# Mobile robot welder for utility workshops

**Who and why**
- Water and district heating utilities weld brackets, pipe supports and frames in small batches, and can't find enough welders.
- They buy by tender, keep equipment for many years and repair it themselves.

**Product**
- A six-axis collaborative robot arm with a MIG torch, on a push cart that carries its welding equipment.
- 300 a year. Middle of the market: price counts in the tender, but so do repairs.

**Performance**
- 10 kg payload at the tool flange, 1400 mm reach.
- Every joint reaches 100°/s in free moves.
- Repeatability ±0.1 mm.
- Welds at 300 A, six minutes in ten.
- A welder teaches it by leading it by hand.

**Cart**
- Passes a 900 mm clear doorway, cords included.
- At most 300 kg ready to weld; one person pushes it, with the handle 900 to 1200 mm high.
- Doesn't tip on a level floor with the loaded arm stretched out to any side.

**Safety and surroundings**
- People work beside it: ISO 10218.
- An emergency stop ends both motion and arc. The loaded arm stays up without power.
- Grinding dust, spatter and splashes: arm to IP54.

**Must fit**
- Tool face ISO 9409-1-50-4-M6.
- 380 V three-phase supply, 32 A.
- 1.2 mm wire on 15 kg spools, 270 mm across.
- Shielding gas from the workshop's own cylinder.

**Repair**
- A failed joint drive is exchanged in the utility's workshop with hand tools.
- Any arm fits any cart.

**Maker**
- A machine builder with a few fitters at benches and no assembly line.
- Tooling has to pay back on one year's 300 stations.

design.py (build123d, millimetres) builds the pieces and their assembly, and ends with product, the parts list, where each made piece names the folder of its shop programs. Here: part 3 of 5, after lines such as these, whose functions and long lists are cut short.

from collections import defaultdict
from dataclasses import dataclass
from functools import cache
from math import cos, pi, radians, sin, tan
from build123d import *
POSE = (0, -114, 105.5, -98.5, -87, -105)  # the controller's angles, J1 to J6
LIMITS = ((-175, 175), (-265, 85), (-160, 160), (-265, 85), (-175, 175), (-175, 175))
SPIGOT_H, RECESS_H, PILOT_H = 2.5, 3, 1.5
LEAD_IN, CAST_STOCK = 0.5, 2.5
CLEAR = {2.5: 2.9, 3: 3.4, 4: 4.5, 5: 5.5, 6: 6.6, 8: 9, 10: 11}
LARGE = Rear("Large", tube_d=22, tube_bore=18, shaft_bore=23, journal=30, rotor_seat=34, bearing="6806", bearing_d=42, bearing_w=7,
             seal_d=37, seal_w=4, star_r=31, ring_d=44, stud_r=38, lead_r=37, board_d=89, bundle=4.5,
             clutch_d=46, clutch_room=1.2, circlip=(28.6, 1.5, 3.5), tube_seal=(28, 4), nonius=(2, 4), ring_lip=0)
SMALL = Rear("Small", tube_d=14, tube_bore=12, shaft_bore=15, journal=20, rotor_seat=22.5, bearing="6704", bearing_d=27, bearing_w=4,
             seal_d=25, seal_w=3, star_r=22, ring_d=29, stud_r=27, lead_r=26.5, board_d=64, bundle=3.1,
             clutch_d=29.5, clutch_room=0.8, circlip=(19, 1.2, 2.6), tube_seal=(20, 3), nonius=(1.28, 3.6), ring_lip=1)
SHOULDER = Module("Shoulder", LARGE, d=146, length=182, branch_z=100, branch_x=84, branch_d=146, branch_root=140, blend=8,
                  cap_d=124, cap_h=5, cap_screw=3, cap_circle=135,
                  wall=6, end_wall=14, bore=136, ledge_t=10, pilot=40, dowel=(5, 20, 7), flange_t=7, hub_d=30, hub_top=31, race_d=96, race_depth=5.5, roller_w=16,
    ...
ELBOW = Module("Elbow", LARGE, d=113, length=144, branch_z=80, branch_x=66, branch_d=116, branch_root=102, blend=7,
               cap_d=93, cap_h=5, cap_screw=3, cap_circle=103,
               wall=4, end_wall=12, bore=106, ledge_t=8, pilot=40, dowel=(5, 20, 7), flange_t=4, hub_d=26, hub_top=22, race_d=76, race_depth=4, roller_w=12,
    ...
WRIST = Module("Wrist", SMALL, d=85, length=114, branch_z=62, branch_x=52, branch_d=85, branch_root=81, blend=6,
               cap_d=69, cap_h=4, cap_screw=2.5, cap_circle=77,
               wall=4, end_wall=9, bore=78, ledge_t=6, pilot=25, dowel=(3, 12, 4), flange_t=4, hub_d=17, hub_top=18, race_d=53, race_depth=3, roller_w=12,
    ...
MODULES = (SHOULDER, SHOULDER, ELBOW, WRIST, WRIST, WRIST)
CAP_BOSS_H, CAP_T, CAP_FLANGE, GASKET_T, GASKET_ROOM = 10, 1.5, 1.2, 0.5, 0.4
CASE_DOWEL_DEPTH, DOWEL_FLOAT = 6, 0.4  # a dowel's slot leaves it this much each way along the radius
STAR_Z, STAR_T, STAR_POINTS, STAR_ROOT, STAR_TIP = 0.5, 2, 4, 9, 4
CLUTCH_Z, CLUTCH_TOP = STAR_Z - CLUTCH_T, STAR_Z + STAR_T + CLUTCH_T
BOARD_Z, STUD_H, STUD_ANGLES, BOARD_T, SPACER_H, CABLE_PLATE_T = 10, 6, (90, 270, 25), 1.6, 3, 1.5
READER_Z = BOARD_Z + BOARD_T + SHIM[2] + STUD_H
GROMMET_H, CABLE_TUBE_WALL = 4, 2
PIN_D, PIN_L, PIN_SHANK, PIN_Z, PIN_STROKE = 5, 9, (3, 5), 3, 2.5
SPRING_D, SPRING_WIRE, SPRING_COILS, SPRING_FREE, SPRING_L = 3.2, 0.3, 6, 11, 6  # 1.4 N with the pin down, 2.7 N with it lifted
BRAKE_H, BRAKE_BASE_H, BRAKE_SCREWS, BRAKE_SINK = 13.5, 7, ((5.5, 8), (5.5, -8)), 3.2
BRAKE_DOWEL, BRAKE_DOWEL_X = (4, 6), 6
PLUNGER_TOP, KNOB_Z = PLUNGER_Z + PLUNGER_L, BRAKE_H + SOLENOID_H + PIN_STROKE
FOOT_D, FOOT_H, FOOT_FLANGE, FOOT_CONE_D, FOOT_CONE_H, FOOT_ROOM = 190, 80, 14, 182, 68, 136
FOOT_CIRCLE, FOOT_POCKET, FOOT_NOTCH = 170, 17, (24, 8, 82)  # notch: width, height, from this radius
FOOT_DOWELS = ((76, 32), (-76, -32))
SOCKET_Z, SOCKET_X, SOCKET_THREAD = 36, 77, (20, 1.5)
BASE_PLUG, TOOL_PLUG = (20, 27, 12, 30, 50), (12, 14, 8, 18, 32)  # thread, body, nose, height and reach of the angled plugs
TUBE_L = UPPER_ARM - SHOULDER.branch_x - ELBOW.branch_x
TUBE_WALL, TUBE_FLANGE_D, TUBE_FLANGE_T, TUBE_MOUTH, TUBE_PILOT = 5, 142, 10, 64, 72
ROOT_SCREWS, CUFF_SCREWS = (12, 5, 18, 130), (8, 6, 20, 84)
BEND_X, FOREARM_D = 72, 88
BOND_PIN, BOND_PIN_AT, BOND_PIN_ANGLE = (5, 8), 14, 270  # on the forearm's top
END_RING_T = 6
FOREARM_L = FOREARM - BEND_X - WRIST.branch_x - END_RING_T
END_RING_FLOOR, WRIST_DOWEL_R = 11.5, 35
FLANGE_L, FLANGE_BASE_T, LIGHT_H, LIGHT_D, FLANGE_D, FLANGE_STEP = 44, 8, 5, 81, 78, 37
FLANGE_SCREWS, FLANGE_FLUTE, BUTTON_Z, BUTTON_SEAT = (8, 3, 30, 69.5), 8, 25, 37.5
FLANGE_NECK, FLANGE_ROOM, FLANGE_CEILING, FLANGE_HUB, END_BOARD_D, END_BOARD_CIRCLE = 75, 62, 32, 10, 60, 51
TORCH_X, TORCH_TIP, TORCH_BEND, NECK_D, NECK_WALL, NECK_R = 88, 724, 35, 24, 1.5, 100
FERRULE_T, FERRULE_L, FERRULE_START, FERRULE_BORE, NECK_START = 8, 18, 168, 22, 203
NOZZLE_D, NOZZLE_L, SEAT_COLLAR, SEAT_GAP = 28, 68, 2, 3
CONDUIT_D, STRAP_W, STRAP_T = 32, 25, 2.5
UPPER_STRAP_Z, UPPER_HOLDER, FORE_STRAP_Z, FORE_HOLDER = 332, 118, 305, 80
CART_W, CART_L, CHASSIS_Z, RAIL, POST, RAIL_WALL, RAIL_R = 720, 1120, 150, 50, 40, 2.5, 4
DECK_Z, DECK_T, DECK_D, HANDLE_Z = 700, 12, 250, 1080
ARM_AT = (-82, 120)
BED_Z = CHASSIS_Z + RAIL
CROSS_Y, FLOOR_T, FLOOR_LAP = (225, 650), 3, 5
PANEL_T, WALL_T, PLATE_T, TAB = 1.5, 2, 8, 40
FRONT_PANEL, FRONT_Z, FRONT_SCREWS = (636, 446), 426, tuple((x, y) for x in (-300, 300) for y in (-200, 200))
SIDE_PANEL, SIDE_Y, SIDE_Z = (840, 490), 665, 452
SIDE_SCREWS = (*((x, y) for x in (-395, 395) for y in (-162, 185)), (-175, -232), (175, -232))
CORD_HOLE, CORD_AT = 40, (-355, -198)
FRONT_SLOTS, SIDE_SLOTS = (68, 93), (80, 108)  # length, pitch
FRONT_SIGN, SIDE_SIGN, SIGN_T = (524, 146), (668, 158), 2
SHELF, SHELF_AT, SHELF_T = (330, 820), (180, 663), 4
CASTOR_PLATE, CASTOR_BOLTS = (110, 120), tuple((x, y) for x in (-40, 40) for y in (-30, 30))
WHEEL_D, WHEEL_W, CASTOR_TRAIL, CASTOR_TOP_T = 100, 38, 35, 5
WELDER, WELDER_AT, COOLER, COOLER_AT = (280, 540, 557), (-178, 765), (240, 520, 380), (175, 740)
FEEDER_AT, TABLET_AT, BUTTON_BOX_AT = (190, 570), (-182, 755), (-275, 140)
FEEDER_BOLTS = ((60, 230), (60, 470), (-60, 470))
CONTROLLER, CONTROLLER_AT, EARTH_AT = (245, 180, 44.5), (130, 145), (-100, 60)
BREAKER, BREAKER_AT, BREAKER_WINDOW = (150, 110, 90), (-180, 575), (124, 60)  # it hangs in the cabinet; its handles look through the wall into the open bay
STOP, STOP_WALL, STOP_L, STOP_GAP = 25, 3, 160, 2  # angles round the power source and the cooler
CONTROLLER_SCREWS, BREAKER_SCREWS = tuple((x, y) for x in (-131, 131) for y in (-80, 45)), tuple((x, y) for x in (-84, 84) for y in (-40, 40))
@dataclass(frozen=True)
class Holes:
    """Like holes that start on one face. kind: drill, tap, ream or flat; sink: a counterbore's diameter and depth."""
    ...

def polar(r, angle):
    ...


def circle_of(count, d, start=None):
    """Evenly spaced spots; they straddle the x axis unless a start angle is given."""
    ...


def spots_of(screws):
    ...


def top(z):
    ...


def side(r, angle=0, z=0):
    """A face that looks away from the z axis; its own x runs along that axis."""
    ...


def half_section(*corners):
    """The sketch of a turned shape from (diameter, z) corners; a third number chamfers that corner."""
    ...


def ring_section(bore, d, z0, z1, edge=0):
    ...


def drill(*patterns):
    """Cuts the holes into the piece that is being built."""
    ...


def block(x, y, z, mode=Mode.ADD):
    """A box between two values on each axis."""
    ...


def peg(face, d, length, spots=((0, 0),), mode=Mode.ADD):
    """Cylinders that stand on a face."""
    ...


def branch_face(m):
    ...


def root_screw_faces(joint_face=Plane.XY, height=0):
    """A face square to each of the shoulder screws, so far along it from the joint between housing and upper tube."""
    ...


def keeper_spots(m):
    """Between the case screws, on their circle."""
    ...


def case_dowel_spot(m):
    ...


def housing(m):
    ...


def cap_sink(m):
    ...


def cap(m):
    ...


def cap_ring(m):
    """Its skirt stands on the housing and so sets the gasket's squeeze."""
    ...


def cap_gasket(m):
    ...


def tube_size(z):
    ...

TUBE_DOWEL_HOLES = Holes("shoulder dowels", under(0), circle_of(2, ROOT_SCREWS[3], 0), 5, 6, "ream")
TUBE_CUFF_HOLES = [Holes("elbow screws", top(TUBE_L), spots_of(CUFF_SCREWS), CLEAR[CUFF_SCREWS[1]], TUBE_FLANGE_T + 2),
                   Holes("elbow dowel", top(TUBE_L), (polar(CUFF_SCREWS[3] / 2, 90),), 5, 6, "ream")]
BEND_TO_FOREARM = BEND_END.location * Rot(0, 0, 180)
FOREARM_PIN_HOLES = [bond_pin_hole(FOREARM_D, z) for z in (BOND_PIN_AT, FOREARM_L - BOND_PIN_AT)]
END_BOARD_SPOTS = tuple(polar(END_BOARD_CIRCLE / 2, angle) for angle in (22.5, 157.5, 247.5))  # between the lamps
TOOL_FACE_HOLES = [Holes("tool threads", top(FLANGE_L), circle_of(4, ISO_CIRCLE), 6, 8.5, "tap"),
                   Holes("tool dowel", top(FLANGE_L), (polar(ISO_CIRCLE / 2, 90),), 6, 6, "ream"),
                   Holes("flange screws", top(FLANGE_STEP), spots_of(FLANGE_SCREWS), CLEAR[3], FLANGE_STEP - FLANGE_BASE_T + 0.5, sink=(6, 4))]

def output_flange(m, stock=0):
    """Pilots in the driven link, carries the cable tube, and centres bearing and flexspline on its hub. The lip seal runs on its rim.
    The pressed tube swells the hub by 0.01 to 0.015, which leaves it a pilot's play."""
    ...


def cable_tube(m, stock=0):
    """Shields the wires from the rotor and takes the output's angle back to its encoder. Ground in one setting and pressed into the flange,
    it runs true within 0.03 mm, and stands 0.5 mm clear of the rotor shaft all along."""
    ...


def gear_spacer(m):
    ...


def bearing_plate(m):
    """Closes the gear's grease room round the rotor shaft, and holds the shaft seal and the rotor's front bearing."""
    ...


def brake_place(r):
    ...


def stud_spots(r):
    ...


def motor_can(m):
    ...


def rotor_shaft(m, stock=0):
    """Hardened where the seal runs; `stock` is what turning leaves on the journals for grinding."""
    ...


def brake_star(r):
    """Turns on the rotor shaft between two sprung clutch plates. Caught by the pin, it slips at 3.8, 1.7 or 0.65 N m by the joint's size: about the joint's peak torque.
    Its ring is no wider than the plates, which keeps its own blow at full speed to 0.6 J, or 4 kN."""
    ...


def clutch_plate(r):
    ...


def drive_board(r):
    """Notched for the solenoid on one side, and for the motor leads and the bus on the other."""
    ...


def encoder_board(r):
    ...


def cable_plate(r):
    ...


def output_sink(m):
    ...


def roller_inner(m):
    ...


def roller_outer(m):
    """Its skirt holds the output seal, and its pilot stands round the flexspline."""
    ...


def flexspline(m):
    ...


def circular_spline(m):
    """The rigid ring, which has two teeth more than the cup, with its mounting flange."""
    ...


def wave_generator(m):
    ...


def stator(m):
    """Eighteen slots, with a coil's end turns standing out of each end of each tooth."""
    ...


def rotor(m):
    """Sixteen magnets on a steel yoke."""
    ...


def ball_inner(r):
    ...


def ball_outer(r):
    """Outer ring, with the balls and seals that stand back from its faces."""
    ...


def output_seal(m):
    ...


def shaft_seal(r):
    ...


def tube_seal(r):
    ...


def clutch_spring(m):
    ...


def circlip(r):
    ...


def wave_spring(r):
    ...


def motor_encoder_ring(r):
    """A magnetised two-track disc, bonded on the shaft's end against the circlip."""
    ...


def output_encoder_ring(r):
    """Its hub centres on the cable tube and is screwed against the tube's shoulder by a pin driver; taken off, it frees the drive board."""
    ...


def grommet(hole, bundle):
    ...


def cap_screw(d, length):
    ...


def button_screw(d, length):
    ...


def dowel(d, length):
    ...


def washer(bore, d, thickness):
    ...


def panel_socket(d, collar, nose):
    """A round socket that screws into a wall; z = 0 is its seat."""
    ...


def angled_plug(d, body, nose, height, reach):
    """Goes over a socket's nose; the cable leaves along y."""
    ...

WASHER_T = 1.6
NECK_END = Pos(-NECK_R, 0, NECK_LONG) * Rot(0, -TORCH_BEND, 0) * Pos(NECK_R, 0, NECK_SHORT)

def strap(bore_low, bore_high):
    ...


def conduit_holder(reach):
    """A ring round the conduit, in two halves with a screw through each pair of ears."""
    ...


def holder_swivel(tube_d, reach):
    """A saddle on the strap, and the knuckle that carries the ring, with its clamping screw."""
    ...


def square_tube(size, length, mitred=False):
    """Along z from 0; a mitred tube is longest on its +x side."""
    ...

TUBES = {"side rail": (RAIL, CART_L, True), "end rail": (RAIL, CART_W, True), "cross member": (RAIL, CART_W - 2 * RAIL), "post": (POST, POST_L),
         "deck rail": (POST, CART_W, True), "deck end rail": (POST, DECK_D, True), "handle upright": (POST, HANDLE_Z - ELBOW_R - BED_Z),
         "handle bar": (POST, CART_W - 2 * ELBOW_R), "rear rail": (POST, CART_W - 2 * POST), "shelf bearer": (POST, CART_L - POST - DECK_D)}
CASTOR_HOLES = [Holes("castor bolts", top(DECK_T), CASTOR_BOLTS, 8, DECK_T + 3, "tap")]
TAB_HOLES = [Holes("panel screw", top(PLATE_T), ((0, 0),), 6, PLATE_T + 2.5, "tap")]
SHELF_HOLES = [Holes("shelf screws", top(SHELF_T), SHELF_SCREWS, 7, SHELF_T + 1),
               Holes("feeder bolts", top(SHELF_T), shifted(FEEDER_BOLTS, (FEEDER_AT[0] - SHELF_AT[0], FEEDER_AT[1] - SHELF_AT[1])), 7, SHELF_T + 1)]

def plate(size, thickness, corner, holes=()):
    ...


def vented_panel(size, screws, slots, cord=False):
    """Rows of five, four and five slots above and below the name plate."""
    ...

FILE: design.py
def make_stop_angle():
    with BuildPart() as part:
        with BuildSketch():
            Rectangle(STOP, STOP_WALL, align=Align.MIN)
            Rectangle(STOP_WALL, STOP, align=Align.MIN)
        extrude(amount=STOP_L / 2, both=True)
    return part.part


def make_panel_grommet():
    with BuildPart() as part:
        revolve(half_section((CORD_HOLE - 4, -2, LEAD_IN), (CORD_HOLE + 3, -2, 1), (CORD_HOLE + 3, 0), (CORD_HOLE + 0.2, 0), (CORD_HOLE + 0.2, WALL_T), (CORD_HOLE + 6, WALL_T),
                             (CORD_HOLE + 6, WALL_T + 2, 1), (CORD_HOLE - 4, WALL_T + 2, LEAD_IN)), Axis.Z)
    return part.part


# ================================================================ Bought units on the cart
CASTOR_H = CHASSIS_Z - DECK_T  # the castor plates are cut from the deck's plate
SWIVEL_Z = CASTOR_H - 16
WHEEL_AXLE = Plane((0, -CASTOR_TRAIL, WHEEL_D / 2), x_dir=(0, 1, 0), z_dir=(1, 0, 0))


def make_castor_top():
    with BuildPart() as part:
        with BuildSketch(top(CASTOR_H)):
            RectangleRounded(102, 82, 10)
            with Locations(*CASTOR_BOLTS):
                Circle(CLEAR[8] / 2, mode=Mode.SUBTRACT)
        extrude(amount=-CASTOR_TOP_T)
        peg(top(SWIVEL_Z + 0.1), 66, 11)
        peg(top(SWIVEL_Z - 8), 20, 9)
    return part.part


def make_castor_fork():
    """Swivel fork with its axle bolt and the pedal that locks it."""
    inside = WHEEL_W / 2 + 3
    with BuildPart() as part:
        with BuildSketch(Plane.YZ):
            Polygon((-CASTOR_TRAIL - 12, WHEEL_D / 2 - 10), (-CASTOR_TRAIL + 10, WHEEL_D / 2 - 12), (24, SWIVEL_Z - 22), (24, SWIVEL_Z - 4), (-44, SWIVEL_Z - 4), align=None)
        extrude(amount=inside + 4, both=True)
        block((-inside, inside), (-WHEEL_D, WHEEL_D), (0, SWIVEL_Z - 9), Mode.SUBTRACT)
        peg(top(SWIVEL_Z), 70, -9)
        peg(top(SWIVEL_Z), 20.1, -8.1, mode=Mode.SUBTRACT)
        peg(WHEEL_AXLE.offset(-inside - 10), 12, 2 * inside + 20)
        with BuildSketch(WHEEL_AXLE.offset(inside + 4), WHEEL_AXLE.offset(-inside - 11)):
            RegularPolygon(10, 6)
        extrude(amount=7)
        block((-18, 18), (-80, -40), (SWIVEL_Z - 9, SWIVEL_Z - 5))
        block((-18, 18), (-84, -80), (SWIVEL_Z - 20, SWIVEL_Z - 5))
    return part.part


def make_castor_wheel():
    half, hub = WHEEL_W / 2, WHEEL_W / 2 + 2.9
    with BuildPart() as part:
        revolve(half_section((12.1, -hub), (30, -hub), (30, -8), (70, -8), (76, -half), (WHEEL_D, -half), (WHEEL_D, half), (76, half), (70, 8), (30, 8), (30, hub), (12.1, hub)), Axis.Z)
        fillet(part.edges().filter_by(GeomType.CIRCLE).sort_by(SortBy.RADIUS)[-2:], 7)
    return part.part


WELDER_SLOPE, WELDER_CHAMFER, WELDER_EYES = 12, 38, ((-72, 230, WELDER[2] + 23), (72, -195, WELDER[2] + 23))
WELDER_FACE = Plane((0, -WELDER[1] / 2, WELDER[2] - 20), x_dir=(1, 0, 0), z_dir=(0, -cos(radians(WELDER_SLOPE)), sin(radians(WELDER_SLOPE))))
WELDER_NOSE = WELDER_FACE.from_local_coords((0, -230, 0))
WELDER_FRONT = Plane((0, WELDER_NOSE.Y, 0), x_dir=(1, 0, 0), z_dir=(0, -1, 0))
WELDER_BACK = Plane((0, WELDER[1] / 2, 0), x_dir=(-1, 0, 0), z_dir=(0, 1, 0))
WELDER_PORTS = {"mains": (-20, 47), "work": (-70, 47), "control": (40, 47), "stop": (85, 47), "cooler": (100, 90), "weld": (-20, 120), "feeder": (-80, 120)}


def make_power_source():
    w, length, h = WELDER
    with BuildPart() as part:
        with BuildSketch(Plane.YZ):
            Polygon((WELDER_NOSE.Y, 0), (length / 2, 0), (length / 2, h), (20 - length / 2, h), (-length / 2, h - 20), (WELDER_NOSE.Y, WELDER_NOSE.Z), align=None)
        extrude(amount=w / 2, both=True)
        with BuildSketch(Plane.XZ) as front:
            Rectangle(w, h, align=(Align.CENTER, Align.MIN))
            chamfer(front.vertices().group_by(Axis.Y)[-1], WELDER_CHAMFER)
        extrude(amount=length, both=True, mode=Mode.INTERSECT)
        with Locations(*(Pos(*at) * Rot(0, 90, 0) for at in WELDER_EYES)):
            Torus(21, 6)  # lifting eyes, DIN 580 M12
        with BuildSketch(WELDER_FRONT, WELDER_BACK):
            with Locations((0, 220)), GridLocations(110, 18, 2, 7):
                SlotOverall(95, 8)
        extrude(amount=-4, mode=Mode.SUBTRACT)
        peg(WELDER_FRONT, 30, 12, WELDER_PORTS.values())
    return part.part


def make_power_source_panel():
    with BuildPart() as part:
        with BuildSketch() as face:
            with Locations((0, -112)):
                Rectangle(WELDER[0] - 24, 212)
            chamfer(face.vertices().group_by(Axis.Y)[-1], 20)
        extrude(amount=4)
        with BuildSketch(top(4)):
            with Locations((-58, -62), (22, -62)):
                Rectangle(48, 26)  # current and voltage displays
        extrude(amount=-1.5, mode=Mode.SUBTRACT)
        peg(top(4), 28, 16, ((-58, -165), (58, -165)))
        peg(top(4), 9, 2, (*((x, -105) for x in (-105, -70, -35, 0, 35, 70)), (-105, -45), (-105, -75), (80, -45), (80, -75)))
    return part.part


COOLER_FRONT = Plane((0, -COOLER[1] / 2, 0), x_dir=(1, 0, 0), z_dir=(0, -1, 0))
COOLER_PORTS = {"cold": (-90, 300), "hot": (-60, 300), "mains": (-90, 90)}
FILLER_Z = 280


def make_water_cooler():
    with BuildPart() as part:
        Box(*COOLER, align=(Align.CENTER, Align.CENTER, Align.MIN))
        fillet(part.edges().filter_by(Axis.Y).group_by(Axis.Z)[-1], 12)
        with BuildSketch(COOLER_FRONT):
            with Locations((20, 170)), GridLocations(1, 18, 1, 9):
                SlotOverall(150, 8)
        extrude(amount=-4, mode=Mode.SUBTRACT)
        peg(COOLER_FRONT, 16, 12, COOLER_PORTS.values())
        block((-35, 35), (COOLER[1] / 2, COOLER[1] / 2 + 70), (FILLER_Z - 60, FILLER_Z))  # the filler, at the cart's open back
        peg(top(FILLER_Z), 56, 18, ((0, COOLER[1] / 2 + 38),))
    return part.part


FEEDER_W, FEEDER_L, FEEDER_H, FEEDER_POST, FEEDER_NOSE, FEEDER_TUBE, FEEDER_BASE = 200, 500, 335, 170, 225, 20, 20
SPOOL_AT, SPOOL_D, COIL_D, SPOOL_W, SPINDLE_D, SPOOL_NUT_H = (350, 175), 270, 230, 100, 50, 18
HUB_FLANGE, AXLE, DRIVE_PIN = (110, 6), (20, 100), (10, 15, 44.5)  # diameter, length; the pin's radius is that of ISO 544 spools
HUB_BACK = -SPOOL_W / 2 - HUB_FLANGE[1]


def make_feeder_frame():
    """Base, two posts, a sloping tubular guard with its label plate, and the spool's stand; y from its front."""
    half = FEEDER_W / 2
    with BuildPart() as part:
        block((-half - 12, half + 12), (0, FEEDER_L), (0, FEEDER_BASE))
        with BuildLine() as guard:
            FilletPolyline((-half, 20, 10), (-half, 20, FEEDER_NOSE), (-half, FEEDER_POST, FEEDER_H), (half, FEEDER_POST, FEEDER_H), (half, 20, FEEDER_NOSE), (half, 20, 10), radius=25)
        with BuildSketch(Plane((-half, 20, 10))):
            Circle(FEEDER_TUBE / 2)
        sweep(path=guard.line)
        for x in (-half, half):
            block((x - 7, x + 7), (FEEDER_POST - 50, FEEDER_POST - 10), (FEEDER_BASE, FEEDER_H - 32))
        block((-half, half), (FEEDER_POST - 20, FEEDER_POST - 14), (FEEDER_BASE, FEEDER_H - 50))
        guard_plane = Plane((0, 20, FEEDER_NOSE), x_dir=(1, 0, 0), z_dir=(0, FEEDER_NOSE - FEEDER_H, FEEDER_POST - 20))
        with Locations(guard_plane.location * Pos(0, 85)):
            Box(FEEDER_W, 66, 8)
        block((-half, HUB_BACK), (FEEDER_POST + 10, SPOOL_AT[0] + 25), (FEEDER_BASE, 250))
        axle = Plane((HUB_BACK, *SPOOL_AT), z_dir=(1, 0, 0))
        peg(axle, *AXLE)
        peg(axle.offset(AXLE[1]), AXLE[0] + 12, 12)  # the drag brake's adjusting nut
        drill(Holes("bolts", top(FEEDER_BASE), FEEDER_BOLTS, 7, FEEDER_BASE))
    return part.part


FEEDER_OUTLET = Plane((-45, 15, 95), x_dir=(1, 0, 0), z_dir=(0, -1, 0))
FEEDER_SIDE = Plane((-85, 0, 0), x_dir=(0, -1, 0), z_dir=(-1, 0, 0))
FEEDER_PORTS = {"weld": (-62, 50), "cold": (-100, 75), "hot": (-75, 95), "control": (-70, 128), "gas": (-98, 42)}


def make_feeder_drive():
    """Motor, four-roll drive, pressure knobs, gas valve and the torch's socket."""
    with BuildPart() as part:
        block((-85, 85), (45, FEEDER_POST - 20), (FEEDER_BASE, 170))
        chamfer(part.edges().filter_by(Axis.X).group_by(Axis.Z)[-1].sort_by(Axis.Y)[0], 25)
        peg(top(170), 70, 70, ((45, 112),))
        peg(top(170), 44, 22, ((-25, 95),))
        peg(top(192), 16, 34, ((-25, 95),))
        peg(FEEDER_OUTLET, 48, -30)
        peg(FEEDER_OUTLET.offset(-14), 26, -16, ((70, 15), (105, 15)))
        peg(FEEDER_SIDE, 20, 4, FEEDER_PORTS.values())
    return part.part


FEEDER_INLET, INLET_L = Plane((FEEDER_OUTLET.origin.X, FEEDER_POST - 14, FEEDER_OUTLET.origin.Z), z_dir=(0, 1, 0)), 20


def make_feeder_inlet_guide():
    """Keeps the live wire off the feeder's frame, in line with the torch's socket"""
    with BuildPart() as part:
        revolve(ring_section(1.6, 14, 0, INLET_L, LEAD_IN), Axis.Z)
    return part.part


def make_spool_hub():
    """Turns on the feeder's axle against the feeder's own drag brake, which is set to 0.8 N m; its pin drives the spool"""
    bore, hollow, seat, end = AXLE[0] + 0.1, AXLE[0] + 16, HUB_BACK + AXLE[1], SPOOL_W / 2 + SPOOL_NUT_H
    with BuildPart() as part:
        revolve(half_section((bore, HUB_BACK), (SPINDLE_D, HUB_BACK), (SPINDLE_D, HUB_BACK + 2), (HUB_FLANGE[0], HUB_BACK + 2), (HUB_FLANGE[0], -SPOOL_W / 2), (SPINDLE_D, -SPOOL_W / 2),
                             (SPINDLE_D, end, 1), (hollow, end), (hollow, seat), (bore, seat)), Axis.Z)
        peg(top(-SPOOL_W / 2), DRIVE_PIN[0] - 0.5, DRIVE_PIN[1] - 1, ((DRIVE_PIN[2], 0),))
    return part.part


def make_wire_spool():
    half, bore = SPOOL_W / 2, SPINDLE_D + 0.5
    with BuildPart() as part:
        revolve(half_section((bore, -half), (SPOOL_D, -half), (SPOOL_D, 5 - half), (COIL_D, 5 - half), (COIL_D, half - 5), (SPOOL_D, half - 5), (SPOOL_D, half), (bore, half)), Axis.Z)
        peg(top(-half), *DRIVE_PIN[:2], circle_of(2, 2 * DRIVE_PIN[2], 0), Mode.SUBTRACT)
    return part.part


def make_spool_nut():
    with BuildPart() as part:
        revolve(ring_section(SPINDLE_D, 76, 0, SPOOL_NUT_H, 1), Axis.Z)
        peg(top(4), 14, SPOOL_NUT_H, circle_of(8, 80), Mode.SUBTRACT)
    return part.part


TABLET, SCREEN = (186, 262, 18), (146, 214)


def make_tablet():
    with BuildPart() as part:
        with BuildSketch():
            RectangleRounded(*TABLET[:2], 14)
        extrude(amount=TABLET[2])
        chamfer(part.edges().group_by(Axis.Z)[-1], 3)
        with BuildSketch(top(TABLET[2])):
            RectangleRounded(SCREEN[0] + 2.4, SCREEN[1] + 2.4, 3)
        extrude(amount=-2, mode=Mode.SUBTRACT)
    return part.part


BUTTON_BOX = (66, 190, 48)


def make_button_box():
    with BuildPart() as part:
        Box(*BUTTON_BOX, align=(Align.CENTER, Align.CENTER, Align.MIN))
        fillet(part.edges().filter_by(Axis.Z), 6)
        chamfer(part.edges().group_by(Axis.Z)[-1], 2)
        peg(top(BUTTON_BOX[2]), 22, 6, tuple((0, y) for y in (-66, -36, -6, 24)))
        peg(side(BUTTON_BOX[1] / 2, 90, BUTTON_BOX[2] / 2), 16, 14)
    return part.part


def make_stop_button():
    with BuildPart() as part:
        revolve(half_section((0, 0), (22, 0), (22, 10), (34, 10), (34, 20, 4), (0, 20)), Axis.Z)
    return part.part


CONTROLLER_SIDE = Plane((-CONTROLLER[0] / 2, 0, 0), x_dir=(0, -1, 0), z_dir=(-1, 0, 0))
CONTROLLER_PORTS, EAR_T = dict(zip(("mains", "arm", "box", "welder", "stop", "network"), ((x, 27) for x in (58, 25, -8, -30, -52, -74)))), 2


def make_controller():
    w, d, h = CONTROLLER
    with BuildPart() as part:
        Box(w, d, h, align=(Align.CENTER, Align.CENTER, Align.MIN))
        Box(w + 30, d, EAR_T, align=(Align.CENTER, Align.CENTER, Align.MIN))
        with BuildSketch(top(h)):
            with GridLocations(12, 70, 14, 2):
                SlotOverall(50, 4, rotation=90)
        extrude(amount=-2, mode=Mode.SUBTRACT)
        peg(CONTROLLER_SIDE, 18, 4, tuple(CONTROLLER_PORTS.values()))
        drill(Holes("screws", top(EAR_T), CONTROLLER_SCREWS, 5, EAR_T))
    return part.part


BREAKER_GLANDS = {name: Plane((x, -BREAKER[1] / 2 - 14, z), x_dir=(1, 0, 0), z_dir=(0, -1, 0))
                  for name, x, z in (("mains", -55, 72), ("welder", -5, 72), ("controller", 55, 72), ("earth", 25, 72))}


def make_breaker():
    """z runs from the cabinet's wall inward"""
    w, h, depth = BREAKER
    with BuildPart() as part:
        Box(w, h, depth, align=(Align.CENTER, Align.CENTER, Align.MIN))
        fillet(part.edges().filter_by(Axis.Z), 4)
        Box(w + 34, h, EAR_T, align=(Align.CENTER, Align.CENTER, Align.MIN))
        Box(BREAKER_WINDOW[0] - 3, BREAKER_WINDOW[1] - 3, 6, align=(Align.CENTER, Align.CENTER, Align.MAX))
        peg(top(-6), 48, -8, ((-28, 0),))  # the main switch's handle, which takes a padlock
        block((-33, -23), (-22, 22), (-32, -14))
        block((20, 48), (-4, 4), (-16, -6))  # the branch breaker's lever
        for gland in BREAKER_GLANDS.values():
            peg(gland, 26, -15)
        drill(Holes("screws", top(EAR_T), BREAKER_SCREWS, 5, EAR_T))
    return part.part


# ================================================================ Pieces that are one size of a family
def make_shoulder_housing():
    return housing(SHOULDER)


def make_shoulder_cap():
    return cap(SHOULDER)


def make_shoulder_cap_ring():
    return cap_ring(SHOULDER)


def make_shoulder_cap_gasket():
    return cap_gasket(SHOULDER)


def make_shoulder_output_flange():
    return output_flange(SHOULDER)


def make_shoulder_cable_tube():
    return cable_tube(SHOULDER)


def make_shoulder_gear_spacer():
    return gear_spacer(SHOULDER)


def make_shoulder_bearing_plate():
    return bearing_plate(SHOULDER)


def make_shoulder_motor_can():
    return motor_can(SHOULDER)


def make_shoulder_rotor_shaft():
    return rotor_shaft(SHOULDER)


def make_shoulder_flexspline():
    return flexspline(SHOULDER)


def make_shoulder_circular_spline():
    return circular_spline(SHOULDER)


def make_shoulder_wave_generator():
    return wave_generator(SHOULDER)


def make_shoulder_stator():
    return stator(SHOULDER)


def make_shoulder_rotor():
    return rotor(SHOULDER)


def make_shoulder_roller_bearing_inner():
    return roller_inner(SHOULDER)


def make_shoulder_roller_bearing_outer():
    return roller_outer(SHOULDER)


def make_shoulder_output_seal():
    return output_seal(SHOULDER)


def make_shoulder_clutch_spring():
    return clutch_spring(SHOULDER)


def make_elbow_housing():
    return housing(ELBOW)


def make_elbow_cap():
    return cap(ELBOW)


def make_elbow_cap_ring():
    return cap_ring(ELBOW)


def make_elbow_cap_gasket():
    return cap_gasket(ELBOW)


def make_elbow_output_flange():
    return output_flange(ELBOW)


def make_elbow_cable_tube():
    return cable_tube(ELBOW)


def make_elbow_gear_spacer():
    return gear_spacer(ELBOW)


def make_elbow_bearing_plate():
    return bearing_plate(ELBOW)


def make_elbow_motor_can():
    return motor_can(ELBOW)


def make_elbow_rotor_shaft():
    return rotor_shaft(ELBOW)


def make_elbow_flexspline():
    return flexspline(ELBOW)


def make_elbow_circular_spline():
    return circular_spline(ELBOW)


def make_elbow_wave_generator():
    return wave_generator(ELBOW)


def make_elbow_stator():
    return stator(ELBOW)


def make_elbow_rotor():
    return rotor(ELBOW)


def make_elbow_roller_bearing_inner():
    return roller_inner(ELBOW)


def make_elbow_roller_bearing_outer():
    return roller_outer(ELBOW)


def make_elbow_output_seal():
    return output_seal(ELBOW)


def make_elbow_clutch_spring():
    return clutch_spring(ELBOW)


def make_wrist_housing():
    return housing(WRIST)


def make_wrist_cap():
    return cap(WRIST)


def make_wrist_cap_ring():
    return cap_ring(WRIST)


def make_wrist_cap_gasket():
    return cap_gasket(WRIST)


def make_wrist_output_flange():
    return output_flange(WRIST)


def make_wrist_cable_tube():
    return cable_tube(WRIST)


def make_wrist_gear_spacer():
    return gear_spacer(WRIST)


def make_wrist_bearing_plate():
    return bearing_plate(WRIST)


def make_wrist_motor_can():
    return motor_can(WRIST)


def make_wrist_rotor_shaft():
    return rotor_shaft(WRIST)


def make_wrist_flexspline():
    return flexspline(WRIST)


def make_wrist_circular_spline():
    return circular_spline(WRIST)


def make_wrist_wave_generator():
    return wave_generator(WRIST)


def make_wrist_stator():
    return stator(WRIST)


def make_wrist_rotor():
    return rotor(WRIST)


def make_wrist_roller_bearing_inner():
    return roller_inner(WRIST)


def make_wrist_roller_bearing_outer():
    return roller_outer(WRIST)


def make_wrist_output_seal():
    return output_seal(WRIST)


def make_wrist_clutch_spring():
    return clutch_spring(WRIST)


def make_large_brake_star():
    return brake_star(LARGE)


def make_large_clutch_plate():
    return clutch_plate(LARGE)


def make_large_circlip():
    return circlip(LARGE)


def make_large_drive_board():
    return drive_board(LARGE)


def make_large_encoder_board():
    return encoder_board(LARGE)


def make_large_cable_plate():
    return cable_plate(LARGE)


def make_large_wave_spring():
    return wave_spring(LARGE)


def make_large_grommet():
    return grommet(LARGE.tube_bore, LARGE.bundle)


def make_large_shaft_seal():
    return shaft_seal(LARGE)


def make_large_tube_seal():
    return tube_seal(LARGE)


def make_large_ball_bearing_inner():
    return ball_inner(LARGE)


def make_large_ball_bearing_outer():
    return ball_outer(LARGE)


def make_large_motor_encoder_ring():
    return motor_encoder_ring(LARGE)


def make_large_output_encoder_ring():
    return output_encoder_ring(LARGE)


def make_small_brake_star():
    return brake_star(SMALL)


def make_small_clutch_plate():
    return clutch_plate(SMALL)


def make_small_circlip():
    return circlip(SMALL)


def make_small_drive_board():
    return drive_board(SMALL)


def make_small_encoder_board():
    return encoder_board(SMALL)


def make_small_cable_plate():
    return cable_plate(SMALL)


def make_small_wave_spring():
    return wave_spring(SMALL)


def make_small_grommet():
    return grommet(SMALL.tube_bore, SMALL.bundle)


def make_forearm_grommet():
    return grommet(SMALL.tube_bore, LARGE.bundle)


def make_small_shaft_seal():
    return shaft_seal(SMALL)


def make_small_tube_seal():
    return tube_seal(SMALL)


def make_small_ball_bearing_inner():
    return ball_inner(SMALL)


def make_small_ball_bearing_outer():
    return ball_outer(SMALL)


def make_small_motor_encoder_ring():
    return motor_encoder_ring(SMALL)


def make_small_output_encoder_ring():
    return output_encoder_ring(SMALL)


def make_tool_socket():
    return panel_socket(*TOOL_PLUG[:3])


def make_tool_plug():
    return angled_plug(*TOOL_PLUG)


def make_base_socket():
    return panel_socket(*BASE_PLUG[:3])


def make_base_plug():
    return angled_plug(*BASE_PLUG)


def make_upper_strap():
    return strap(tube_size(UPPER_STRAP_Z - STRAP_W / 2), tube_size(UPPER_STRAP_Z + STRAP_W / 2))


def make_upper_conduit_holder():
    return conduit_holder(UPPER_HOLDER)


def make_upper_holder_swivel():
    return holder_swivel(tube_size(UPPER_STRAP_Z - STRAP_W / 2), UPPER_HOLDER)


def make_forearm_strap():
    return strap(FOREARM_D, FOREARM_D)


def make_forearm_conduit_holder():
    return conduit_holder(FORE_HOLDER)


def make_forearm_holder_swivel():
    return holder_swivel(FOREARM_D, FORE_HOLDER)


def make_side_rail():
    return square_tube(*TUBES["side rail"])


def make_end_rail():
    return square_tube(*TUBES["end rail"])


def make_cross_member():
    return square_tube(*TUBES["cross member"])


def make_post():
    return square_tube(*TUBES["post"])


def make_deck_rail():
    return square_tube(*TUBES["deck rail"])


def make_deck_end_rail():
    return square_tube(*TUBES["deck end rail"])


def make_handle_upright():
    return square_tube(*TUBES["handle upright"])


def make_handle_bar():
    return square_tube(*TUBES["handle bar"])


def make_rear_rail():
    return square_tube(*TUBES["rear rail"])


def make_shelf_bearer():
    return square_tube(*TUBES["shelf bearer"])


def make_castor_plate():
    return plate(CASTOR_PLATE, DECK_T, 8, CASTOR_HOLES)


def make_panel_tab():
    return plate((TAB, TAB), PLATE_T, 2, TAB_HOLES)


def make_shelf():
    return plate(SHELF, SHELF_T, 8, SHELF_HOLES)


def make_front_panel():
    return vented_panel(FRONT_PANEL, FRONT_SCREWS, FRONT_SLOTS)


def make_side_panel():
    return vented_panel(SIDE_PANEL, SIDE_SCREWS, SIDE_SLOTS, cord=True)


def make_front_name_plate():
    return plate(FRONT_SIGN, SIGN_T, 3)


def make_side_name_plate():
    return plate(SIDE_SIGN, SIGN_T, 3)


def make_tablet_screen():
    return plate(SCREEN, 1.5, 2)


def make_washer_m6():
    return washer(6.4, 12, WASHER_T)


def make_earth_lock_washer():
    return washer(4.3, 8, 1)


def make_earth_stud():
    return cap_screw(4, 12)


def make_button_screw_m2_5x8():
    return button_screw(2.5, 8)


def make_button_screw_m3x6():
    return button_screw(3, 6)


def make_button_screw_m3x8():
    return button_screw(3, 8)


def make_button_screw_m3x10():
    return button_screw(3, 10)


def make_button_screw_m3x12():
    return button_screw(3, 12)


def make_button_screw_m6x10():
    return button_screw(6, 10)


def make_dowel_3x12():
    return dowel(3, 12)


def make_dowel_3x24():
    return dowel(3, 24)


def make_dowel_4x6():
    return dowel(4, 6)


def make_dowel_4x12():
    return dowel(4, 12)


def make_dowel_4x30():
    return dowel(4, 30)


def make_dowel_5x8():
    return dowel(5, 8)


def make_dowel_5x12():
    return dowel(5, 12)


def make_dowel_5x20():
    return dowel(5, 20)


def make_dowel_5x40():
    return dowel(5, 40)


def make_dowel_6x16():
    return dowel(6, 16)


def make_dowel_8x16():
    return dowel(8, 16)


def make_screw_m3x8():
    return cap_screw(3, 8)


def make_screw_m3x30():
    return cap_screw(3, 30)


def make_screw_m3x40():
    return cap_screw(3, 40)


def make_screw_m3x45():
    return cap_screw(3, 45)


def make_screw_m4x12():
    return cap_screw(4, 12)


def make_screw_m4x20():
    return cap_screw(4, 20)


def make_screw_m4x55():
    return cap_screw(4, 55)


def make_screw_m4x65():
    return cap_screw(4, 65)


def make_screw_m5x12():
    return cap_screw(5, 12)


def make_screw_m5x18():
    return cap_screw(5, 18)


def make_screw_m5x20():
    return cap_screw(5, 20)


def make_screw_m5x25():
    return cap_screw(5, 25)


def make_screw_m5x30():
    return cap_screw(5, 30)


def make_screw_m5x70():
    return cap_screw(5, 70)


def make_screw_m5x80():
    return cap_screw(5, 80)


def make_screw_m6x16():
    return cap_screw(6, 16)


def make_screw_m6x20():
    return cap_screw(6, 20)


def make_screw_m6x30():
    return cap_screw(6, 30)


def make_screw_m8x16():
    return cap_screw(8, 16)


def make_screw_m8x20():
    return cap_screw(8, 20)


def make_screw_m8x25():
    return cap_screw(8, 25)


FLIP = Rot(180, 0, 0)


def branch(m):
    return branch_face(m).location


def point(frame, *xyz):
    return [round(v, 4) for v in (frame * Pos(*xyz)).position]


def way(frame, *xyz):
    return [round(v, 8) for v in ((frame * Pos(*xyz)).position - frame.position).normalized()]


# OUTPUT[n] lies on the face that joint n drives and CASE[n] on its housing; they differ by the joint's angle.
FOOT = Pos(*ARM_AT, DECK_Z)
OUTPUT, CASE = {1: FOOT * Pos(0, 0, FOOT_H)}, {}
CASE[1] = OUTPUT[1] * Rot(0, 0, POSE[0])
OUTPUT[2] = CASE[1] * branch(SHOULDER)
CASE[2] = OUTPUT[2] * Rot(0, 0, POSE[1] + 90)
TUBE = CASE[2] * branch(SHOULDER) * Rot(0, 0, -90)
CASE[3] = CASE[2] * branch(SHOULDER) * Pos(0, 0, TUBE_L) * FLIP * branch(ELBOW).inverse()
OUTPUT[3] = CASE[3] * Rot(0, 0, POSE[2] + 180)
FORE = OUTPUT[3] * BEND_TO_FOREARM
END_RING = FORE * Pos(0, 0, FOREARM_L + END_RING_T)
CASE[4] = END_RING * FLIP * branch(WRIST).inverse()
OUTPUT[4] = CASE[4] * Rot(0, 0, -POSE[3] - 90)
CASE[5] = OUTPUT[4] * branch(WRIST).inverse()
OUTPUT[5] = CASE[5] * Rot(0, 0, -POSE[4])
CASE[6] = OUTPUT[5] * branch(WRIST).inverse()
OUTPUT[6] = CASE[6] * Rot(0, 0, 90 - POSE[5])
FLANGE = OUTPUT[6] * FLIP
TOOL = FLANGE * Pos(0, 0, FLANGE_L)
TORCH = TOOL * Pos(TORCH_X, 0)
NECK = TORCH * Pos(0, 0, NECK_START)
NOZZLE = NECK * NECK_END * Pos(0, 0, SEAT_COLLAR)
BASE_SOCKET = FOOT * side(SOCKET_X, 180, SOCKET_Z).location
TOOL_SOCKET = FLANGE * side(BUTTON_SEAT, 0, BUTTON_Z).location * Rot(0, 0, 180)
UPPER_STRAP = TUBE * Pos(0, 0, UPPER_STRAP_Z) * Rot(0, 0, -90)

FORE_STRAP = FORE * Pos(0, 0, FORE_STRAP_Z) * Rot(0, 0, -90)
FLOOR_Z = BED_Z + FLOOR_T
WELDER_PLACE, COOLER_PLACE, CONTROLLER_PLACE = (Pos(*at, FLOOR_Z) for at in (WELDER_AT, COOLER_AT, CONTROLLER_AT))
BREAKER_PLACE = Pos(BREAKER_AT[0], DECK_D - RAIL_R - WALL_T, BREAKER_AT[1]) * Plane.XZ.location
FEEDER_PLACE = Pos(*FEEDER_AT, DECK_Z + SHELF_T)
SPOOL_PLACE = FEEDER_PLACE * Plane((0, *SPOOL_AT), x_dir=(0, 1, 0), z_dir=(1, 0, 0)).location
TABLET_PLACE = Pos(*TABLET_AT, FLOOR_Z + WELDER[2])
BUTTON_BOX_PLACE = Pos(*BUTTON_BOX_AT, DECK_Z) * Rot(0, 0, -8)

LINKS = ("cart", "base link", "upper arm", "forearm", "first wrist", "second wrist", "flange")
AXES = ("base", "shoulder", "elbow", "wrist 1", "wrist 2", "wrist 3")

# ================================================================ Where each copy goes, what joins it, and in which order
# The arm's socket screws are of class 12.9. Every thread in the arm, the tool and the castors gets medium threadlocker, and each housing's bore a film of sealant.
# "glue" on a round seat is retaining compound; on the motors, the forearm and the torch's liner it is epoxy, and in the nozzle ceramic cement.
places, bodies = defaultdict(list), {link: [] for link in LINKS}
joins, joints, couples, drives, stops, springs = [], [], [], [], [], []
UP, DOWN, FRONT, BACK = [0, 0, 1], [0, 0, -1], [0, -1, 0], [0, 1, 0]


def fit(piece, at, body="cart", **joined):
    """Places one more copy and gives its name; press="Shaft-1" and the like join it."""
    places[piece].append(at)
    name = f"{piece}-{len(places[piece])}"
    bodies.setdefault(body, []).append(name)
    joins.extend([name, other, kind] for kind, others in joined.items() for other in ([others] if isinstance(others, str) else others))
    return name


def screws(d, length, face, spots, body="cart", kind="Screw"):
    return [fit(f"{kind} M{d:g}x{length:g}", face * Pos(*spot), body) for spot in spots]


def screw_ring(ring, face, body):
    return screws(ring[1], ring[2], face, spots_of(ring), body)


def put(copies, come_from, travel, **more):
    return {"put": [copies] if isinstance(copies, str) else copies, "from": come_from, "travel": travel, **more}


def group(name, first, steps, come_from, travel):
    """Builds a sub-assembly aside, then brings it in."""
    return [{"group": name, "steps": [{"put": [first] if isinstance(first, str) else first}, *steps]}, put(f"@{name}", come_from, travel)]


class Joint:
    """All copies of joint n, and the steps that put them together."""

    def __init__(self, n):
        self.n, self.m, self.axis, self.case, self.output = n, MODULES[n - 1], AXES[n - 1], CASE[n], OUTPUT[n]
        self.rear, self.out, self.back = self.m.rear, way(self.case, 0, 0, 1), way(self.case, 0, 0, -1)
        self.deck = self.case * Pos(0, 0, self.m.deck)
        # The base and shoulder housings turn on their outputs; the other housings stand and turn theirs.
        self.body, self.driven = (LINKS[n], LINKS[n - 1]) if n <= 2 else (LINKS[n - 1], LINKS[n])
        self.spin = f"{self.axis} rotor"
        self.housing = self.sized("housing")

    def sized(self, piece, body=None, **joined):
        return fit(f"{self.m.name} {piece}", self.output if body == self.driven else self.case, body or self.body, **joined)

    def shared(self, piece, z, body=None, **joined):
        return fit(f"{self.rear.name} {piece}", (self.output if body == self.driven else self.case) * Pos(0, 0, z), body or self.body, **joined)

    def case_dowel(self, length, face, seat):
        return fit(f"Dowel {self.m.case_screws[1]}x{length}", self.case * Pos(*case_dowel_spot(self.m), face - CASE_DOWEL_DEPTH), self.body, press=seat)

    def ledge_dowel(self):
        """Stays in the housing; the drive slides onto it."""
        return put(self.case_dowel(self.m.case_dowel, self.m.spline_z + PILOT_H, self.housing), self.back, self.m.ledge_top + 5)

    def gearing(self):
        """Output flange, roller bearing and strain wave gear, built up on the driven face."""
        m, travel = self.m, self.m.length
        pin = fit(f"Dowel {m.dowel[0]}x{m.dowel[1]}", self.output * Pos(m.out_screws[3] / 2, 0, -m.dowel[2]), self.driven)
        flange = self.sized("output flange", self.driven)
        self.tube = self.sized("cable tube", self.driven, press=flange)
        self.output_grommet = self.shared("grommet", -SPIGOT_H, self.driven, press=flange)
        roller = [self.sized("roller bearing inner", self.driven), self.sized("roller bearing outer")]
        seal = fit(f"{m.name} output seal", self.case * Pos(0, 0, m.flange_t) * FLIP, self.body, press=roller[1])
        self.cup, short = self.sized("flexspline", self.driven), self.case_dowel(2 * CASE_DOWEL_DEPTH, m.roller_top, roller[1])
        return [put(pin, self.out, 30),
                *group(f"{self.axis} output", flange, [put(self.tube, self.out, 40), put(self.output_grommet, self.back, 10)], self.out, 40),
                *group(f"{self.axis} bearing", roller, [put(seal, self.back, 10), put(short, self.out, 10)], self.out, travel),
                put(screw_ring(m.out_screws, self.output * Pos(0, 0, m.roller_top - output_sink(m)[1]), self.driven), self.out, travel),
                put(self.cup, self.out, travel),
                put(screw_ring(m.cup_screws, self.output * Pos(0, 0, m.roller_top + m.boss_t), self.driven), self.out, travel),
                put(self.sized("gear spacer"), self.out, travel), put(self.sized("circular spline"), self.out, travel)]

    def motor(self):
        m, r = self.m, self.rear
        self.can, plate, self.shaft = self.sized("motor can"), self.sized("bearing plate"), self.sized("rotor shaft", self.spin)
        self.stator, self.rotor = self.sized("stator", glue=self.can), self.sized("rotor", self.spin, glue=self.shaft)
        front = [self.shared("ball bearing inner", m.front_bearing, self.spin, press=self.shaft), self.shared("ball bearing outer", m.front_bearing, glue=plate)]
        rear = [self.shared("ball bearing inner", m.rear_bearing, self.spin, press=self.shaft), self.shared("ball bearing outer", m.rear_bearing)]
        self.cam = self.sized("wave generator", self.spin, glue=self.shaft)
        # The lips of both seals face the gear's grease.
        seal = fit(f"{r.name} shaft seal", self.case * Pos(0, 0, m.front_bearing) * FLIP, self.body, press=plate)
        inner_seal = fit(f"{r.name} tube seal", self.case * Pos(0, 0, m.spline_z - 1) * FLIP, self.spin, press=self.cam)
        spindle = [put(self.rotor, self.out, 70), put(rear, self.out, 40), put(front, self.back, 40)]
        steps = [put(self.stator, self.back, 60), put(self.shared("wave spring", m.rear_bearing + r.bearing_w), self.back, 60),
                 *group(f"{self.axis} spindle", self.shaft, spindle, self.back, 80),
                 *group(f"{self.axis} plate", plate, [put(seal, self.back, 10)], self.back, 40),
                 *group(f"{self.axis} cam", self.cam, [put(inner_seal, self.back, 10)], self.back, 20)]
        return group(f"{self.axis} motor", self.can, steps, self.out, m.length)

    def cartridge(self):
        """The whole drive. It is closed, run in and calibrated on the piece that it drives, and goes into its housing and out again as one unit."""
        return self.gearing() + self.motor() + self.equip()

    def fasten(self):
        """From the cap's side, past the boards."""
        return put(screw_ring(self.m.case_screws, self.case * Pos(0, 0, self.m.ledge_top), self.body), self.out, self.m.length)

    def equip(self):
        """The keeper screws, then brake, encoders and boards."""
        m, r, body = self.m, self.rear, self.body
        brake, studs = self.deck * brake_place(r), stud_spots(r)
        plate_z, lifted = READER_Z + BOARD_T + SPACER_H, f"{self.axis} brake pin"
        self.plunger, self.knob = fit("Solenoid plunger", brake, lifted), fit("Release knob", brake * Pos(0, 0, KNOB_Z), lifted)
        pin = fit("Brake pin", brake * Pos(0, 0, PIN_Z), lifted, glue=self.plunger)
        self.spring, self.solenoid = fit("Brake spring", brake * Pos(0, 0, PLUNGER_TOP), body), fit("Solenoid", brake, body)
        self.board, self.reader = self.shared("drive board", m.deck + BOARD_Z), self.shared("encoder board", m.deck + READER_Z)
        plate = self.shared("cable plate", m.deck + plate_z)
        self.grip_z = m.deck + plate_z - 2.2
        self.plate_grommet = self.shared("grommet", self.grip_z, press=plate)
        back_plate, self.pressure_plate = (self.shared("clutch plate", m.deck + z, self.spin) for z in (CLUTCH_Z, STAR_Z + STAR_T))
        self.star = self.shared("brake star", m.deck + STAR_Z, f"{self.axis} star")
        clutch = [back_plate, self.star, self.pressure_plate, fit(f"{m.name} clutch spring", self.deck * Pos(0, 0, CLUTCH_TOP), self.spin),
                  self.shared("circlip", m.deck + r.clip_z, self.spin, snap=self.shaft)]
        first = [screws(m.case_screws[1], m.keeper, self.case * Pos(0, 0, m.ledge_z), keeper_spots(m), body), *clutch, self.shared("motor encoder ring", m.deck, self.spin, glue=self.shaft)]
        bracket = fit("Brake bracket", brake, body)
        key = fit(f"Dowel {BRAKE_DOWEL[0]}x{BRAKE_DOWEL[1]}", brake * Pos(BRAKE_DOWEL_X, 0, -BRAKE_DOWEL[1] / 2), body, press=bracket)
        guide = [*group(f"{self.axis} brake bracket", bracket, [put(key, self.back, 10)], self.out, 30),
                 put(screws(3, 8, brake * Pos(0, 0, BRAKE_BASE_H - BRAKE_SINK), BRAKE_SCREWS, body), self.out, 30)]
        lifter = [put(self.spring, self.back, 25), put(self.plunger, self.back, 30), put(pin, self.back, 12), put(self.knob, self.out, 5)]
        last = [[fit("Long stud", self.deck * Pos(*at), body) for at in studs], self.board,
                *([fit(piece, self.deck * Pos(*at, z), body) for at in studs[:2]] for piece, z in (("Encoder shim", BOARD_Z + BOARD_T), ("Stud", READER_Z - STUD_H))),
                screws(3, 6, self.deck * Pos(0, 0, BOARD_Z + BOARD_T), studs[2:], body, "Button screw"), self.shared("output encoder ring", m.deck, self.driven),
                self.reader, [fit("Spacer", self.deck * Pos(*at, READER_Z + BOARD_T), body) for at in studs[:2]], plate,
                screws(3, 10, self.deck * Pos(0, 0, plate_z + CABLE_PLATE_T), studs[:2], body, "Button screw"), self.plate_grommet]
        return [*(put(copies, self.out, m.length) for copies in first), *guide, *group(f"{self.axis} solenoid", self.solenoid, lifter, self.out, 60),
                *(put(copies, self.out, 60) for copies in last)]

    def close(self):
        m, rim = self.m, self.case * Pos(0, 0, self.m.rim)
        lid = [fit(f"{m.name} {piece}", rim, self.body) for piece in ("cap gasket", "cap", "cap ring")]
        heads = screws(m.cap_screw, 8, rim * Pos(0, 0, m.cap_h - cap_sink(m)[1]), circle_of(4, m.cap_circle), self.body, "Button screw")
        return [put(copies, self.out, 20) for copies in (*lid, heads)]

    def branch_grommet(self):
        """Holds the bus where it leaves this housing for a long tube."""
        self.way_grommet = fit("Large grommet" if self.rear is LARGE else "Forearm grommet", self.case * branch(self.m) * Pos(0, 0, -RECESS_H - GROMMET_H), self.body, press=self.housing)
        return put(self.way_grommet, way(self.case, 1, 0, 0), 15)

    def list_axis(self):
        n, m = self.n, self.m
        self.turn = self.out if n <= 3 else self.back
        joints.append({"name": self.axis, "type": "hinge", "on": LINKS[n - 1], "moves": LINKS[n], "at": point(self.case, 0, 0, m.flange_t + m.roller_w / 2),
                       "axis": self.turn, "range": [limit - POSE[n - 1] for limit in LIMITS[n - 1]]})
        drives.append({"joint": self.axis, "by": [self.stator, self.rotor], "rated": m.rated, "peak": m.peak, "speed": m.speed, "brake": True})

    def list_rotor_and_brake(self):
        brake, pin, name = self.deck * brake_place(self.rear), f"{self.axis} brake pin", f"{self.axis} brake"
        joints.append({"name": self.spin, "type": "hinge", "on": self.body, "moves": self.spin, "at": point(self.case, 0, 0, self.m.stack_z), "axis": self.turn})
        couples.append({"follows": self.spin, "drive": self.axis, "ratio": self.m.ratio if self.n <= 2 else -self.m.ratio, "between": [self.cam, self.cup], "unit": True})
        joints.append({"name": f"{self.axis} clutch", "type": "hinge", "on": self.spin, "moves": f"{self.axis} star", "at": point(self.deck, 0, 0, STAR_Z + STAR_T / 2), "axis": self.turn,
                       "holds_by": [self.pressure_plate, self.star]})
        joints.append({"name": name, "type": "slide", "on": self.body, "moves": pin, "at": point(brake, 0, 0, BRAKE_H), "axis": self.back, "range": [0, PIN_STROKE], "holds_by": "load"})
        stops.extend([{"joint": name, "at": 0, "between": [self.plunger, self.solenoid]}, {"joint": name, "at": PIN_STROKE, "between": [self.knob, self.solenoid]}])
        springs.append({"copy": self.spring, "from": [self.body, point(brake, 0, 0, PLUNGER_TOP + SPRING_L)], "to": [pin, point(brake, 0, 0, PLUNGER_TOP)]})


def flange_steps():
    out, board_z = way(FLANGE, 0, 0, 1), FLANGE_HUB + SPACER_H
    spots, body = END_BOARD_SPOTS, fit("Tool flange", FLANGE, "flange")
    ports = [put(fit("Tool socket", TOOL_SOCKET, "flange"), way(TOOL_SOCKET, 0, 0, 1), 20)]
    for angle in (90, 270):
        at = FLANGE * side(BUTTON_SEAT, angle, BUTTON_Z).location
        ports.append(put(fit("Teach button", at, "flange"), way(at, 0, 0, 1), 20))
    ring = fit("Light ring", FLANGE * Pos(0, 0, FLANGE_BASE_T + GASKET_ROOM), "flange", glue=body)  # clear silicone
    return [put(fit("Light ring gasket", FLANGE * Pos(0, 0, FLANGE_BASE_T), "flange"), out, 20), put([fit("Spacer", FLANGE * Pos(*at, FLANGE_HUB), "flange") for at in spots], out, 20), put(fit("End board", FLANGE * Pos(0, 0, board_z), "flange"), out, 20),
            put(screws(3, 12, FLANGE * Pos(0, 0, board_z + BOARD_T), spots, "flange", "Button screw"), out, 20),
            *group("flange body", body, [*ports, put(ring, way(FLANGE, 0, 0, -1), 10)], out, 30),
            put(screw_ring(FLANGE_SCREWS, FLANGE * Pos(0, 0, FLANGE_STEP - TOOL_FACE_HOLES[2].sink[1]), "flange"), out, 45)]


def arm_steps(j):
    """The arm is built, run in and calibrated on the bench. Each bus is drawn through its link and its split grommets while the link is still open."""
    foot = fit("Foot", FOOT)
    steps = [put(fit("Base socket", BASE_SOCKET), [-1, 0, 0], 30)]
    for k in (1, 2):
        steps += [*j[k].cartridge(), *group(f"{j[k].axis} shell", j[k].housing, [j[k].ledge_dowel()], j[k].out, 190), j[k].fasten()]

    up, down, arm = way(TUBE, 0, 0, 1), way(TUBE, 0, 0, -1), "upper arm"
    tube = fit("Upper tube", TUBE, arm)
    upper = [put(fit("Dowel 5x12", TUBE * Pos(*TUBE_CUFF_HOLES[1].spots[0], TUBE_L - 5), arm, press=tube), up, 20),
             *group("elbow shell", j[3].housing, [j[3].ledge_dowel(), j[3].branch_grommet()], up, 20),
             put(screw_ring(CUFF_SCREWS, TUBE * Pos(0, 0, TUBE_L - TUBE_FLANGE_T) * FLIP, arm), down, TUBE_L + 30),
             put([fit("Dowel 5x12", TUBE * Pos(*at, TUBE_DOWEL_HOLES.depth) * FLIP, arm, press=tube) for at in TUBE_DOWEL_HOLES.spots], down, 20)]
    steps += [j[2].branch_grommet(), *group("upper tube", tube, upper, up, 30),
              *(put(screws(*ROOT_SCREWS[1:3], seat, ((0, 0),), arm), way(seat, 0, 0, 1), 200) for seat in (TUBE * face.location for face in root_screw_faces(height=TUBE_FLANGE_T))),
              {"put": [fit("Collar", TUBE, arm, press=tube)], "in_place": "threaded"}]

    # The bare first wrist housing is screwed to the end ring, which is then bonded and pinned to tube and bend: the four make one link.
    ahead, behind = way(FORE, 0, 0, 1), way(FORE, 0, 0, -1)
    bend = fit("Elbow bend", OUTPUT[3], "forearm")
    fore = fit("Forearm tube", FORE, "forearm", glue=bend)
    ring = fit("Forearm end ring", END_RING, "forearm", glue=fore)
    pins = [fit("Dowel 5x8", FORE * hole.face.offset(-BOND_PIN[1] - 0.1).location, "forearm", press=fore) for hole in FOREARM_PIN_HOLES]
    wrist = [j[4].ledge_dowel(), j[4].branch_grommet(), put(fit("Dowel 5x12", END_RING * Pos(WRIST_DOWEL_R, 0, -6), "forearm", press=j[4].housing), behind, 20),
             put(ring, behind, 20), put(screw_ring(WRIST.out_screws, END_RING * Pos(0, 0, -END_RING_FLOOR) * FLIP, "forearm"), behind, 45)]
    link = [put(fore, ahead, 40), *group("first wrist shell", j[4].housing, wrist, ahead, 40), put(pins, way(FORE, *polar(1, BOND_PIN_ANGLE), 0), 15)]
    steps += [*group("elbow drive", bend, link + j[3].cartridge(), j[3].back, 150), j[3].fasten()]
    for k, driven in ((4, j[5].housing), (5, j[6].housing), (6, fit("Flange base", FLANGE, "flange"))):
        shell = [j[k + 1].ledge_dowel()] if k + 1 in j else []
        steps += [*group(f"{j[k].axis} drive", driven, shell + j[k].cartridge(), j[k].back, 120), j[k].fasten()]
    steps += flange_steps() + [step for joint in j.values() for step in joint.close()]
    # The base joint is turned aside to tighten the two foot bolts under the shoulder.
    bolts = [{"put": screws(8, 25, FOOT * Pos(0, 0, FOOT_FLANGE), (at,)), "path": [[0, 0, FOOT_CONE_H], point(Pos(), *at, 0)]} for at in circle_of(4, FOOT_CIRCLE)]
    return [put([fit("Dowel 8x16", FOOT * Pos(*at, -8), press="Deck-1") for at in FOOT_DOWELS], UP, 20), *group("arm", foot, steps, UP, 30),
            *bolts, put(fit("Base plug", BASE_SOCKET), [-1, 0, 0], 30)]
